**Background**

Laboratories running liquid chromatographs collect waste solvent in plastic canisters. Open funnels and drilled lids let vapour into the room, and lines get twisted or pulled out when a full canister is changed. We need a safety waste container cap that closes the canister, takes the waste lines and sends all displaced vapour through a carbon filter.

**Goals**

- Take two 1/8 inch (3.2 mm) capillaries, one soft hose of 5 to 8 mm bore and one filter.
- Let a canister be changed with the lines connected and untwisted.
- Close by hand with no more than 5 N m, and connect every line without tools.
- Hold 50 mbar with the openings plugged.
- Drain 150 ml/min from the hose by gravity, with 100 mm of fall.
- Withstand 70 N as a hose is pushed on.

**Constraints**

- Canister neck: S55 thread (DIN 51), 53.2 to 53.8 mm outside, 49.5 mm at most at the root, 5 mm pitch, 16 mm high, mouth 41 to 45.5 mm. At least 1.5 turns must engage.
- Filter: GL14 male thread with a 19 mm sealing collar.
- The laboratories' stock plugs must fit unused openings: 1/4-28 UNF with a coned nose for capillaries, NPT 1/8 for the hose.
- Wetted by acetonitrile, alcohols, THF, hexane, and dilute acids and bases.
- Used at 5 to 40 °C, stored at up to 50 °C.
- Without filter and lines: within 80 mm across and 85 mm high, 120 g at most.
- 10,000 a year.
- The maker is a laboratory plastics firm with injection moulding and toolmaking, CNC milling and turning, welding, thermoforming and printing. It buys in seals, springs, metal parts and standard fittings.

The designer's answer:

## What the lines and the solvent ask

The lines have to stand still while something turns on the neck. The solvent rules out ordinary rubber on the wet side. The mechanical loads are small:

- Vapour at 50 mbar lifts the cap with 0.005 N/mm² × 1,626 mm² = 8.1 N on a 45.5 mm mouth.
- Closing takes a few newton metres by hand.
- The hose is pushed on with 70 N. I enter 80 N as the design load, and likewise rate the cap for 100 mbar and 60 °C.

| Choice | Taken | Alternative | Why the alternative loses |
|---|---|---|---|
| Body | Fixed core in a loose screw ring | One-piece cap | Its 2.7 turns on the neck twist every line |
| Rim seal | PTFE lip with an O-ring behind it | FKM ring on the rim | THF swells it |
| | | Solid PTFE face | Too little spring, and it creeps |
| Core material | PTFE | Stainless steel | 33 cm³ × 8 g/cm³ = 264 g, against 120 g allowed |
| Capillary grip | Fitting with its own sealing nose | Separate ferrule | One more small wetted piece to lose on each line |
| Hose spout | Bent 30° | Bent 90° | 17 MPa at the root at 80 N with the knee as high, above PFA's yield |

## A ring that turns round still lines

The core has a 42 mm journal in the ring's 42.6 mm hole, so there is 0.3 mm of play a side. A 49.5 mm flange lies under the ring's top and a 43.4 mm bead above it, with 0.3 mm of end play. Screwing down, the ring presses on the flange, 3.45 mm a side. Unscrewing, it lifts the core by the bead, 0.4 mm a side when centred.

The flange passes the ring's thread crests, at 50 mm, with 0.25 mm a side. The ring can therefore be pressed over the core from above.

The skirt ends 14.5 to 15.3 mm below the rim, inside the 16 mm neck. At least 13.5 mm of ring thread lies beside the neck, or 2.7 turns. Six ribs reach 69 mm across, so 4 N m needs a pair of forces of 4 / 0.069 = 58 N.

## Spring at the rim, but no rubber in the solvent

A 4 mm PTFE flange strained 2% gives 0.08 mm, only 6° of ring turn, and creep soon uses that up. So I put a 0.5 mm PTFE lip on the rim and a bought 43 × 3 mm FKM O-ring between lip and flange. The lip is one with the core, so while the rim seals, solvent has no open path to the O-ring.

A 0.8 mm slit behind the lip lets it rise. On mouths under 43.4 mm the slit closes at 0.8 / 3 = 27% squeeze; on wider ones only the rising load stops the ring. The working range of 0.45 to 0.8 mm is 32° to 58° of ring turn. I estimate 2 to 4 N m for it, still to be tested.

The lip is 49 mm across and free from 36.5 mm outward, which suits mouths of 41 to 45.5 mm.

## Four openings in a 42 mm circle

The filter sits 9.5 mm to one side of the centre and the hose 14 mm to the other. The capillaries stand 13 mm either side of the line between them. Each opening has its own through hole.

- **Filter:** a 19.5 mm counterbore, 2 mm deep, gives its collar a flat floor. Below it are 11 mm of GL14 thread. The 12.5 mm hole has no valve, so the vent is always open. The hose has none either, so its line needs a liquid trap before all vapour leaves by the filter.
- **Hose:** NPT 1/8, cut with a taper tap.
- **Capillaries:** 1/4-28 over a 60° seat.

At least 5 mm of PTFE separates neighbouring openings. The thinnest outside walls, below the rounded top edge, are 1.75 mm at the counterbore, about 1.9 mm at the hose thread and 1.5 mm between the hose's drain and the slit.

## Gripping a bare capillary with two fingers

The fitting's nose is a 52° cone going into the 60° seat, so its thin tip touches first. A further 0.19 mm, a fifth of a turn, beds the whole cone. The tip closes by 0.19 / 0.866 = 0.22 mm, from 3.25 to 3.03 mm, on a tube of 3.175 mm. The head still stands 2.9 mm clear of the core, so the cone is the stop.

I allow 0.1 N m, about 15 N from each finger on a 6.8 mm head. At the thread root, 5.2 mm outside and 3.5 mm inside, that gives 100 N mm / 21.9 mm³ = 4.6 MPa in shear. PFA yields in shear at about 8 MPa.

## A spout that must survive the hose

The 30° bend leads the hose away from the filter. The push acts through the knee, 14.3 mm above the stem's root. At 80 N the sideways part is 40 N, so on the 9 mm stem bending and compression give 40 × 14.3 / 69 mm³ + 1.3 = 9.6 MPa. The thread's root at the port's mouth governs: 40 × 14.7 / 67 mm³ + 1.4 = 10.2 MPa. PFA yields near 14 MPa. A 7.4 mm stem would reach 18 MPa and fail. PP yields near 30 MPa and would bear that, but THF and hexane swell it. So the barb is PFA, though the resin costs more and its softer thread may seal less well in the PTFE. The grip ribs reach 10.2 mm across, 0.6 mm out from the stem.

Cones of 6.7 and 8.6 mm cover the hose range. Behind the wide one the spout narrows to 7.4 mm, because the full stem would bury the edge that grips the hose. The push runs along this neck and doesn't bend it. The bore is 3.0 mm at its narrowest. At 150 ml/min the speed is 2,500 mm³/s / 7.07 mm² = 0.35 m/s, a velocity head of 6 mm. Friction adds about as much for water, and five times that for isopropanol at 5 °C: 6 + 30 = 36 mm, within 100 mm of fall.

## Pieces and how 10,000 a year are made

| Piece | Count | Material | Process | What it asks of the shape |
|---|---|---|---|---|
| Core | 1 | PTFE | Turned from rod, ports milled and tapped | All ports open upward, with drill room under each thread |
| Screw ring | 1 | HDPE | Injection moulded, thread core unscrewed | 0.6° draft; ribs stop it turning with the thread core |
| Capillary fitting | 2 | PFA | Injection moulded, split along its axis | Flutes that draw sideways; bore widens toward the head |
| Hose barb | 1 | PFA | Injection moulded, split in the plane of the bend | Two straight tapered bores meeting at the knee |
| O-ring 43 × 3 | 1 | FKM | Bought | Seat of 43.4 mm |

PTFE cannot be injection moulded. PFA can, but the thick sections between the ports would sink.

## Putting it together

1. Stretch the O-ring over the lip onto its seat.
2. Press the ring down over the core until the bead snaps through, and check that it turns.
3. Screw in the barb and aim it away from the filter.
4. Start both fittings, leaving each one turn off its seat so that the empty nose is not crushed.

## Against the brief

| Target | Verdict |
|---|---|
| Two capillaries, hose, filter, stock plugs | Ports met: two 1/4-28 coned, NPT 1/8, GL14. Passing the capillary is to be tested: the nose leaves only 0.075 mm, and PFA's shrinkage is not settled |
| Lines untwisted | To be tested: the ring turns freely, but see below |
| 5 N m, no tools | To be tested; estimated 2 to 4 N m. Lines go on by hand, but the barb, three turns past hand tight, may need a wrench and must then be fitted before delivery |
| 50 mbar | To be tested on a master neck at 100 mbar |
| 150 ml/min | Met by calculation, 3.0 mm bore |
| 70 N push | To be tested: the barb reaches 10.2 × 70 / 80 = 8.9 MPa, and PFA's yield at 40 °C has still to be set against it. The soft PTFE thread carries the same bending and may leak afterwards; a shoulder resting on the core would relieve it |
| S55, 1.5 turns | Met: 2.7 turns of ring thread beside the neck, less the neck's plain lead, which may take (2.7 - 1.5) × 5 = 6 mm |
| Solvents | Met by core, barb and fittings, all PTFE or PFA. Open for the FKM O-ring, which drips can reach with the cap off: if it fails a soak in THF, it must be FFKM |
| 5 to 40 °C, 50 °C stored | To be tested for clamp force after storage |
| 80 × 85 mm | Met, 69 × 77 mm |
| 120 g | Met, about 100 g |

Weak spots that stay open:

- In the last part turn, the ring drags on the flange about as hard as the rim holds the lip. The user may have to steady the core, unless a bearing ridge close to the journal lowers the ring's drag enough. Fully squeezed, the O-ring can also spread past 50 mm and rub on the ring's thread crests; a smaller one would clear them.
- On a 41 mm mouth the lip bends over only 2.25 mm and takes a set. The O-ring has to press it back; if the next canister leaks, the lip must be thinner.
- The fittings are for fingers only. Their thread root yields at about 0.18 N m. If users' fingers can exceed that, the head needs less grip.
- PFA may shrink 3.5 to 5%. That spread alone moves the bore by 0.05 mm, of the 0.075 mm between nose and tube, and the barb's thread by 0.15 mm, of the 0.17 mm by which it is tight, so the resin's figure must be settled before steel is cut.

design.py (build123d, millimetres) builds the pieces and their assembly, and ends with product, the parts list, where each made piece names the folder of its shop programs. Its other words: bodies: what moves as one, the first standing still; joins: how the copies of a body hold; joints: a tree, each at 0 in the pose drawn; holds_by: the pair that keeps a setting, or hand, or load; stops: copies that meet at the end of a range; order: each copy with the way it comes from, and how far; show: about six seconds of the product at work; comes_out: pulls right out; part_of: the larger machine; yearly: how many are made in a year; spec: the ratings, loads, sizes and flows of such a product.

FILE: design.py
"""Safety cap for a solvent waste canister: two capillary ports, a hose barb and a filter port."""
from math import radians, tan

from build123d import *


DRAFT = 0.6
PIN_TAPER = 2 * tan(radians(DRAFT))
ON_FLOOR = (Align.CENTER, Align.CENTER, Align.MIN)

# Threads: major diameter and pitch
NECK_D, NECK_PITCH = 54.5, 5  # S55 (DIN 51) buttress thread with crests at 50, drawn plain at its root
GL_D, GL_PITCH = 14.2, 2.5  # GL14 nut thread (DIN 168, 14.1 to 14.3 at the root), for the exhaust filter
NPT_GAUGE_D, NPT_PITCH, NPT_TAPER, NPT_HAND_TIGHT = 10.24, 0.941, 1 / 16, 4.1  # NPT 1/8 (ASME B1.20.1), gauge plane at the port's mouth
NPT_D = 9.9  # the port is cut with a taper tap, and drawn plain at its mean diameter
UNF_D, UNF_PITCH = 6.35, 0.907  # 1/4-28 UNF, for the fittings
UNF_FLANK_D, UNF_ROOT_D, UNF_ANGLE = 5.7, 5.2, 60  # the male thread's pitch and root diameters, class 2A

# Screw ring
RING_D, RING_H, RING_EDGE_R, RING_CROWN, RING_FLAT_D = 62, 26, 2.5, 0.8, 45
RING_TOP, RING_HOLE, RING_INNER_R, RING_LEAD = 4, 42.6, 1, 1
RIBS, RIB_W, RIB_H, RIB_REACH, RIB_TOP_R, RIB_ROOT_R = 6, 4.8, 24.5, 34.5, 1.8, 0.8
RING_TURN = 42

# Core, which stands on its lip
CORE_D, CORE_H, CORE_EDGE_R = 42, 26.5, 1
BEAD_D, BEAD_LAND, BEAD_RAMP = 43.4, 0.6, 2
FLANGE_D, FLANGE_T, END_PLAY = 49.5, 4, 0.3  # passes the crests of the ring's thread; the cap seals on necks from 16 high
LIP_D, LIP_T = 49, 0.5  # the PTFE lip seals on the neck's rim and keeps the solvent from the O-ring
LIP_ROOT_D, LIP_LIFT = 36.5, 0.8
ORING_BORE, ORING_CORD, ORING_SEAT_D = 43, 3, 43.4  # 70 Shore A, the lip's spring: 2 to 4 N m squeeze it 15 to 26%
FLANGE_Z = LIP_T + ORING_CORD
JOURNAL_Z = FLANGE_Z + FLANGE_T
BEAD_Z = JOURNAL_Z + END_PLAY + RING_TOP

# Ports, with depths from the core's top
FILTER_AT, HOSE_AT = (-9.5, 0), (14, 0)
TUBES_AT = [(3, side * 13) for side in (-1, 1)]
RECESS_D, RECESS_DEPTH = 19.5, 2  # the filter seals on its floor
GL_DEPTH, GL_DRILL, GL_LEAD = 13, 12.5, 0.4  # clears the root of the filter's GL14 thread, 12.3
NPT_DEPTH, NPT_DRILL, NPT_DRILL_DEPTH, DRAIN_D = 13.8, 8.7, 16, 5.5  # at this depth the taper tap cuts to gauge
UNF_DEPTH, UNF_DRILL, UNF_DRILL_DEPTH, TUBE_HOLE = 8.1, 5.5, 9.5, 3.4
SEAT_D, SEAT_ANGLE, DRILL_POINT = 5, 60, 118
POINT_SLOPE, SEAT_SLOPE = (0.5 / tan(radians(a / 2)) for a in (DRILL_POINT, SEAT_ANGLE))  # depth per mm of diameter
SEAT_DEPTH = UNF_DRILL_DEPTH + (UNF_DRILL - SEAT_D) * POINT_SLOPE

# Capillary fitting, which stands on its nose
FITTING_L, HEAD_D, HEAD_H, HEAD_TOP_D, HEAD_TAPER = 19, 6.8, 5.2, 6.4, 1.2  # the length puts seven turns in the port
LOBE_W, FLUTE_D, FLUTE_R, MOUTH_D = 3.2, 5.4, 0.5, 4.2
WAIST_VEE_D, WAIST_H, WAIST_R = 4.8, 1.4, 0.45  # 5.35 across once its root is rounded
FITTING_BORE = 3.25  # at the nose, for a capillary of 3.175 (1/8 inch); drafted toward the head, so that only the nose is close
GROOVE_D, GROOVE_TURNS = 6.4, 4  # the turns that show above the port; the rest of the thread is drawn plain
GROOVE_W = UNF_PITCH / 2 + (GROOVE_D - UNF_FLANK_D) * tan(radians(UNF_ANGLE / 2))
NOSE_L, NOSE_D, NOSE_TIP_D, NOSE_ANGLE = 4.2, 5.1, 3.8, 52  # the ferrule: the seat closes its thin tip to 3.03, then the whole cone beds
NOSE_SLOPE = 0.5 / tan(radians(NOSE_ANGLE / 2))
FERRULE_L = (NOSE_D - NOSE_TIP_D) * NOSE_SLOPE
HEAD_Z = FITTING_L - HEAD_H
WAIST_Z, THREAD_TOP = HEAD_Z - WAIST_H / 2, HEAD_Z - WAIST_H

# Hose barb, with its origin at the knee, where the two bores meet
SHANK_L, SHANK_LEAD = 7.3, 0.5  # three turns past hand tight: 0.17 tight over the whole thread
SHANK_PROUD, STEM_D, STEM_ROOT_R, TIP_R = 0.4, 9, 0.5, 0.3
GRIP_RIBS, GRIP_D, GRIP_H, GRIP_RIB_W, GRIP_FLANK, GRIP_EDGE = 6, 10.2, 9.8, 1.8, 32, 0.4
BEND, BEND_R, BEND_Z, BEND_RUN = 30, 16, 10, 2.8
CONES = [(7.4, -BEND_RUN - 1), (7.4, 0),  # the neck behind the wide cone, sunk 1 into the bend
         (8.6, 0), (6, 6), (5.8, 9.8), (6.7, 9.8), (5, 14), (4.9, 16)]  # diameter and place, for hoses of 5 to 8 bore
INLET_D, OUTLET_D, OUTLET_L, KNEE_D = 3.5, 5.5, 6, 3.6
BARB_TURN = 23
SHANK_D = NPT_GAUGE_D + (SHANK_L - NPT_HAND_TIGHT) * NPT_TAPER
SHANK_END_D = SHANK_D - (SHANK_L - SHANK_LEAD) * NPT_TAPER
KNEE_LEG = BEND_R * tan(radians(BEND / 2))
SHANK_TOP = -KNEE_LEG - BEND_Z
SHANK_END = SHANK_TOP - SHANK_L
SPOUT, MITRE = Rot(0, BEND, 0), Plane(Rot(0, BEND / 2, 0))
CONES_Z = KNEE_LEG + BEND_RUN
SPOUT_L = CONES_Z + CONES[-1][1]

# Heights in the cap: the bead lies on the ring, and the fittings stand one turn off their seats
CORE_Z = RING_H - BEAD_Z
TOP_Z = CORE_Z + CORE_H
FITTING_Z = TOP_Z - SEAT_DEPTH - (SEAT_D - NOSE_TIP_D) * SEAT_SLOPE + UNF_PITCH
BARB_PLACE = Location((*HOSE_AT, TOP_Z + SHANK_PROUD - SHANK_TOP), (0, 0, BARB_TURN))


def turned(*steps):
    """A solid round the z axis, through steps of (diameter, z)."""
    with BuildPart() as solid:
        with BuildSketch(Plane.XZ):
            Polygon((0, steps[0][1]), *[(d / 2, z) for d, z in steps], (0, steps[-1][1]), align=None)
        revolve(axis=Axis.Z)
    return solid.part


def make_screw_ring():
    with BuildPart() as rib:
        with BuildSketch():
            with Locations((RIB_REACH - RIB_W, 0)):
                SlotOverall(2 * RIB_W, RIB_W)
        extrude(amount=RIB_H, taper=DRAFT)
        fillet(rib.edges().group_by(Axis.Z)[-1], RIB_TOP_R)
    with BuildPart() as room:
        add(turned((NECK_D + 2 * RING_LEAD, 0), (NECK_D, RING_LEAD), (NECK_D, RING_H - RING_TOP)))
        fillet(room.edges().sort_by(Axis.Z)[-1], RING_INNER_R)
    with BuildPart() as ring:
        skirt_h = RING_H - RING_CROWN
        add(turned((RING_D, 0), (RING_D - skirt_h * PIN_TAPER, skirt_h), (RING_FLAT_D, RING_H)))
        fillet(ring.edges().filter_by(GeomType.CIRCLE).sort_by(Axis.Z)[1], RING_EDGE_R)
        with PolarLocations(0, RIBS):
            add(rib.part)
        fillet(ring.edges(Select.NEW).filter_by(lambda edge: edge.center().Z > RING_LEAD), RIB_ROOT_R)
        add(room.part, mode=Mode.SUBTRACT)
        Hole(RING_HOLE / 2)
    return ring.part


def make_core():
    filter_port = turned((GL_DRILL, -CORE_H), (GL_DRILL, -GL_DEPTH), (GL_D, -GL_DEPTH),
                         (GL_D, -RECESS_DEPTH - GL_LEAD), (GL_D + 2 * GL_LEAD, -RECESS_DEPTH),
                         (RECESS_D, -RECESS_DEPTH), (RECESS_D, 0))
    hose_port = turned((DRAIN_D, -CORE_H), (DRAIN_D, -NPT_DRILL_DEPTH - (NPT_DRILL - DRAIN_D) * POINT_SLOPE),
                       (NPT_DRILL, -NPT_DRILL_DEPTH), (NPT_DRILL, -NPT_DEPTH), (NPT_D, -NPT_DEPTH), (NPT_D, 0))
    tube_port = turned((TUBE_HOLE, -CORE_H), (TUBE_HOLE, -SEAT_DEPTH - (SEAT_D - TUBE_HOLE) * SEAT_SLOPE),
                       (SEAT_D, -SEAT_DEPTH), (UNF_DRILL, -UNF_DRILL_DEPTH), (UNF_DRILL, -UNF_DEPTH),
                       (UNF_D, -UNF_DEPTH), (UNF_D, 0))
    with BuildPart() as core:
        add(turned((LIP_D, 0), (LIP_D, LIP_T),  # sealing lip
                   (LIP_ROOT_D, LIP_T), (LIP_ROOT_D, LIP_T + LIP_LIFT),  # slit
                   (ORING_SEAT_D, LIP_T + LIP_LIFT), (ORING_SEAT_D, FLANGE_Z),  # seat for the O-ring
                   (FLANGE_D, FLANGE_Z), (FLANGE_D, JOURNAL_Z),  # flange
                   (CORE_D, JOURNAL_Z), (CORE_D, BEAD_Z),  # journal for the ring
                   (BEAD_D, BEAD_Z), (BEAD_D, BEAD_Z + BEAD_LAND),  # snap bead
                   (CORE_D, BEAD_Z + BEAD_LAND + BEAD_RAMP), (CORE_D, CORE_H)))
        fillet(core.edges().sort_by(Axis.Z)[-1], CORE_EDGE_R)
        for port, places in (filter_port, [FILTER_AT]), (hose_port, [HOSE_AT]), (tube_port, TUBES_AT):
            with Locations(*[(*at, CORE_H) for at in places]):
                add(port, mode=Mode.SUBTRACT)
    return core.part


def make_o_ring():
    with BuildPart() as o_ring:
        Torus((ORING_BORE + ORING_CORD) / 2, ORING_CORD / 2)
    return o_ring.part


def fitting_bore():
    length = FITTING_L - HEAD_TAPER
    return turned((FITTING_BORE, 0), (FITTING_BORE + length * PIN_TAPER, length), (MOUTH_D, FITTING_L))


def make_capillary_fitting():
    with BuildPart() as groove:
        with BuildLine():
            Helix(UNF_PITCH, UNF_PITCH, UNF_D / 2)
        with BuildSketch(Plane.XZ):
            with Locations((UNF_ROOT_D / 2, 0)):
                Trapezoid(GROOVE_W, (GROOVE_D - UNF_ROOT_D) / 2, 90 - UNF_ANGLE / 2, rotation=90, align=(Align.CENTER, Align.MAX))
        sweep(is_frenet=True)
    with BuildPart() as fitting:
        add(turned((NOSE_TIP_D, 0), (NOSE_D, FERRULE_L), (NOSE_D, NOSE_L - UNF_PITCH / 2), (UNF_D, NOSE_L),
                   (UNF_D, THREAD_TOP), (WAIST_VEE_D, WAIST_Z),
                   (HEAD_D, HEAD_Z), (HEAD_D, FITTING_L - HEAD_TAPER), (HEAD_TOP_D, FITTING_L)))
        fillet(fitting.edges().filter_by(GeomType.CIRCLE).sort_by_distance((0, 0, WAIST_Z))[0], WAIST_R)
        with BuildSketch(Plane.XY.offset(FITTING_L)) as flutes:
            Circle(HEAD_D)
            Circle(FLUTE_D / 2, mode=Mode.SUBTRACT)
            for turn in 0, 90:
                Rectangle(3 * HEAD_D, LOBE_W, rotation=turn, mode=Mode.SUBTRACT)
            fillet(flutes.vertices().sort_by_distance((0, 0, 0))[:8], FLUTE_R)
        extrude(amount=-HEAD_H - WAIST_H / 2, mode=Mode.SUBTRACT)
        with Locations(*[(0, 0, THREAD_TOP - (k + 0.5) * UNF_PITCH) for k in range(GROOVE_TURNS)]):
            add(groove.part, rotation=(0, 0, 45), mode=Mode.SUBTRACT)
        add(fitting_bore(), mode=Mode.SUBTRACT)
    return fitting.part


def barb_bores():
    """The two straight bores, mitred where they meet in the bend."""
    flare = SHANK_END + OUTLET_L
    lower = turned((OUTLET_D, SHANK_END), (KNEE_D + (1 - flare) * PIN_TAPER, flare), (KNEE_D, 1))
    upper = SPOUT * turned((INLET_D - SPOUT_L * PIN_TAPER, -1), (INLET_D, SPOUT_L))
    return lower.split(MITRE, Keep.BOTTOM), upper.split(MITRE, Keep.TOP)


def make_hose_barb():
    with BuildPart() as rib:
        with BuildSketch(Plane.XY.offset(SHANK_TOP)):
            with Locations((GRIP_D / 2 - 0.5, 0)):
                Trapezoid(GRIP_RIB_W + 2 * tan(radians(GRIP_FLANK)), 1, 90 - GRIP_FLANK, rotation=-90)
        extrude(amount=GRIP_H)
        fillet(rib.faces().sort_by(Axis.X)[-1].edges().sort_by(Axis.Z)[1:], GRIP_EDGE)
    with BuildPart() as cones:
        add(turned(*[(d, CONES_Z + z) for d, z in CONES]))
        fillet(cones.edges().sort_by(Axis.Z)[-1], TIP_R)
    with BuildPart() as barb:
        with BuildLine(Plane.XZ):
            upright = Line((0, SHANK_TOP), (0, -KNEE_LEG))
            JernArc(upright @ 1, upright % 1, BEND_R, -BEND)
        with BuildSketch(Plane.XY.offset(SHANK_TOP)):
            Circle(STEM_D / 2)
        sweep()
        add(SPOUT * cones.part)
        add(turned((SHANK_END_D - 2 * SHANK_LEAD, SHANK_END), (SHANK_END_D, SHANK_END + SHANK_LEAD), (SHANK_D, SHANK_TOP)))
        shoulder = barb.edges().filter_by(lambda edge: abs(edge.center().Z - SHANK_TOP) < 0.01)
        fillet(shoulder.sort_by_distance((0, 0, SHANK_TOP))[0], STEM_ROOT_R)
        with PolarLocations(0, GRIP_RIBS):
            add(rib.part)
        add(barb_bores(), mode=Mode.SUBTRACT)
    return barb.part


if __name__ == "__main__":
    fitting = make_capillary_fitting()
    assembly = Compound(children=[
        Location((0, 0, CORE_Z)) * make_core(),  # Core-1
        Location((0, 0, CORE_Z + LIP_T + ORING_CORD / 2)) * make_o_ring(),  # O-ring-1
        Location((0, 0, 0), (0, 0, RING_TURN)) * make_screw_ring(),  # Screw ring-1
        BARB_PLACE * make_hose_barb(),  # Hose barb-1
        *[Location((*at, FITTING_Z)) * fitting for at in TUBES_AT],  # Capillary fitting
    ])


def thread(male, d, pitch, z0, z1, at=(0, 0)):
    return {"male": male, "d": d, "pitch": pitch, "from": [*at, z0], "to": [*at, z1]}


UP, DOWN = [0, 0, 1], [0, 0, -1]
FITTINGS = list(enumerate(TUBES_AT, 1))
FITTING_OUT = round(360 * (TOP_Z - FITTING_Z - NOSE_L) / UNF_PITCH)
FITTING_TIGHT = -360 - round(360 * (SEAT_D - NOSE_TIP_D) * (NOSE_SLOPE - SEAT_SLOPE) / UNF_PITCH)  # a turn to the seat, then until the cone beds
BARB_OUT = round(360 * (SHANK_L - SHANK_PROUD) / NPT_PITCH)
INLET = Plane(BARB_PLACE * SPOUT).offset(SPOUT_L - 1)

product = {
    "name": "Safety waste container cap",
    "yearly": 10000,
    "part_of": "solvent waste canister",
    "pieces": {
        "Core": {"folder": "core", "material": "PTFE", "finish": "#f2f1ee plastic",
                 "threads": [thread(False, GL_D, GL_PITCH, CORE_H - RECESS_DEPTH, CORE_H - GL_DEPTH, FILTER_AT),
                             thread(False, NPT_D, NPT_PITCH, CORE_H, CORE_H - NPT_DEPTH, HOSE_AT),
                             *[thread(False, UNF_D, UNF_PITCH, CORE_H, CORE_H - UNF_DEPTH, at) for at in TUBES_AT]]},
        "O-ring": {"bought": f"ORING {ORING_BORE}x{ORING_CORD}", "material": "rubber FKM", "finish": "black rubber"},
        "Screw ring": {"folder": "screw_ring", "material": "HDPE", "finish": "#262625 plastic",
                       "threads": [thread(False, NECK_D, NECK_PITCH, RING_LEAD, RING_H - RING_TOP - RING_INNER_R)]},
        "Hose barb": {"folder": "hose_barb", "material": "PFA", "finish": "#27395a plastic",
                      "threads": [thread(True, NPT_D, NPT_PITCH, SHANK_TOP, SHANK_END)]},
        "Capillary fitting": {"folder": "capillary_fitting", "material": "PFA", "finish": "#468ee6 plastic",
                              "threads": [thread(True, UNF_D, UNF_PITCH, THREAD_TOP, NOSE_L)]},
    },
    "bodies": {"core": ["Core-1", "O-ring-1"], "ring": ["Screw ring-1"], "barb": ["Hose barb-1"],
               **{f"fitting {n}": [f"Capillary fitting-{n}"] for n, _ in FITTINGS}},
    "joins": [["Screw ring-1", "Core-1", "snap"]],
    "joints": [
        # In use the ring also screws down the canister's neck, 5 a turn; the canister is left out
        {"name": "ring", "type": "hinge", "on": "core", "moves": "ring", "at": [0, 0, RING_H - RING_TOP / 2], "axis": UP},
        {"name": "aim", "type": "screw", "on": "core", "moves": "barb", "at": [*HOSE_AT, TOP_Z], "axis": UP,
         "pitch": NPT_PITCH, "range": [0, BARB_OUT], "comes_out": True,
         "holds_by": ["Hose barb-1", "Core-1"]},  # drawn screwed home; the taper stays tight through the turn that aims it
        *[{"name": f"clamp {n}", "type": "screw", "on": "core", "moves": f"fitting {n}", "at": [*at, TOP_Z], "axis": UP,
           "pitch": UNF_PITCH, "range": [FITTING_TIGHT, FITTING_OUT], "comes_out": True} for n, at in FITTINGS],
    ],
    # The seat closes the nose on the tube; the nose is drawn rigid, and so sinks 0.1 into the seat
    "stops": [{"joint": f"clamp {n}", "at": FITTING_TIGHT, "between": [f"Capillary fitting-{n}", "Core-1"]} for n, _ in FITTINGS],
    "order": [
        {"put": ["Core-1"]},
        {"put": ["O-ring-1"], "from": DOWN, "travel": 10},
        {"put": ["Screw ring-1"], "from": UP, "travel": 45},
        {"put": ["Hose barb-1"], "from": UP, "travel": 15},
        {"put": [f"Capillary fitting-{n}" for n, _ in FITTINGS], "from": UP, "travel": 15},
    ],
    "show": [
        {"move": {"ring": -360}, "seconds": 2},
        {"move": {"aim": 90, "clamp 1": 1080, "clamp 2": 1080}, "seconds": 1.5},
        {"move": {"clamp 1": FITTING_TIGHT, "clamp 2": FITTING_TIGHT}, "seconds": 1.5},
        {"move": {"aim": 0}, "seconds": 1},
    ],
    "spec": {
        "grams": 100, "bar": 0.1, "range_c": [5, 60],
        "wetted": ["Core-1", "Hose barb-1", "Capillary fitting-1", "Capillary fitting-2"],
        "meets": ["solvent waste"],
        "mates": [["Screw ring-1", "S55", [0, 0, 0], DOWN],
                  ["Core-1", "GL14", [*FILTER_AT, TOP_Z - RECESS_DEPTH], UP],
                  ["Core-1", "NPT 1/8", [*HOSE_AT, TOP_Z], UP],
                  *[["Core-1", "1/4-28", [*at, TOP_Z], UP] for at in TUBES_AT]],
        "loads": [{"joint": "ring", "newton_metres": 4},
                  {"on": "Hose barb-1", "newtons": 80, "way": list(-INLET.z_dir), "at": list(INLET.origin)},  # a hose is pushed on
                  *[{"joint": f"clamp {n}", "newton_metres": 0.1} for n, _ in FITTINGS]],  # finger tight; 15 N from each finger on so small a head; the waist bears twice that
        # In the two fittings the liquid runs inside the user's capillaries, which are left out
        "flows": [{"of": "solvent", "bar": 0.1, "in": list(INLET.origin), "out": [*HOSE_AT, CORE_Z + 1], "bore": 3},
                  {"of": "air", "bar": 0.1, "in": [*FILTER_AT, CORE_Z + 1], "out": [*FILTER_AT, TOP_Z - 1], "bore": 8},
                  *[{"of": "solvent", "bar": 0.1, "in": [*at, FITTING_Z + FITTING_L - 1], "out": [*at, CORE_Z + 1],
                     "bore": 3.2} for at in TUBES_AT]],
    },
}
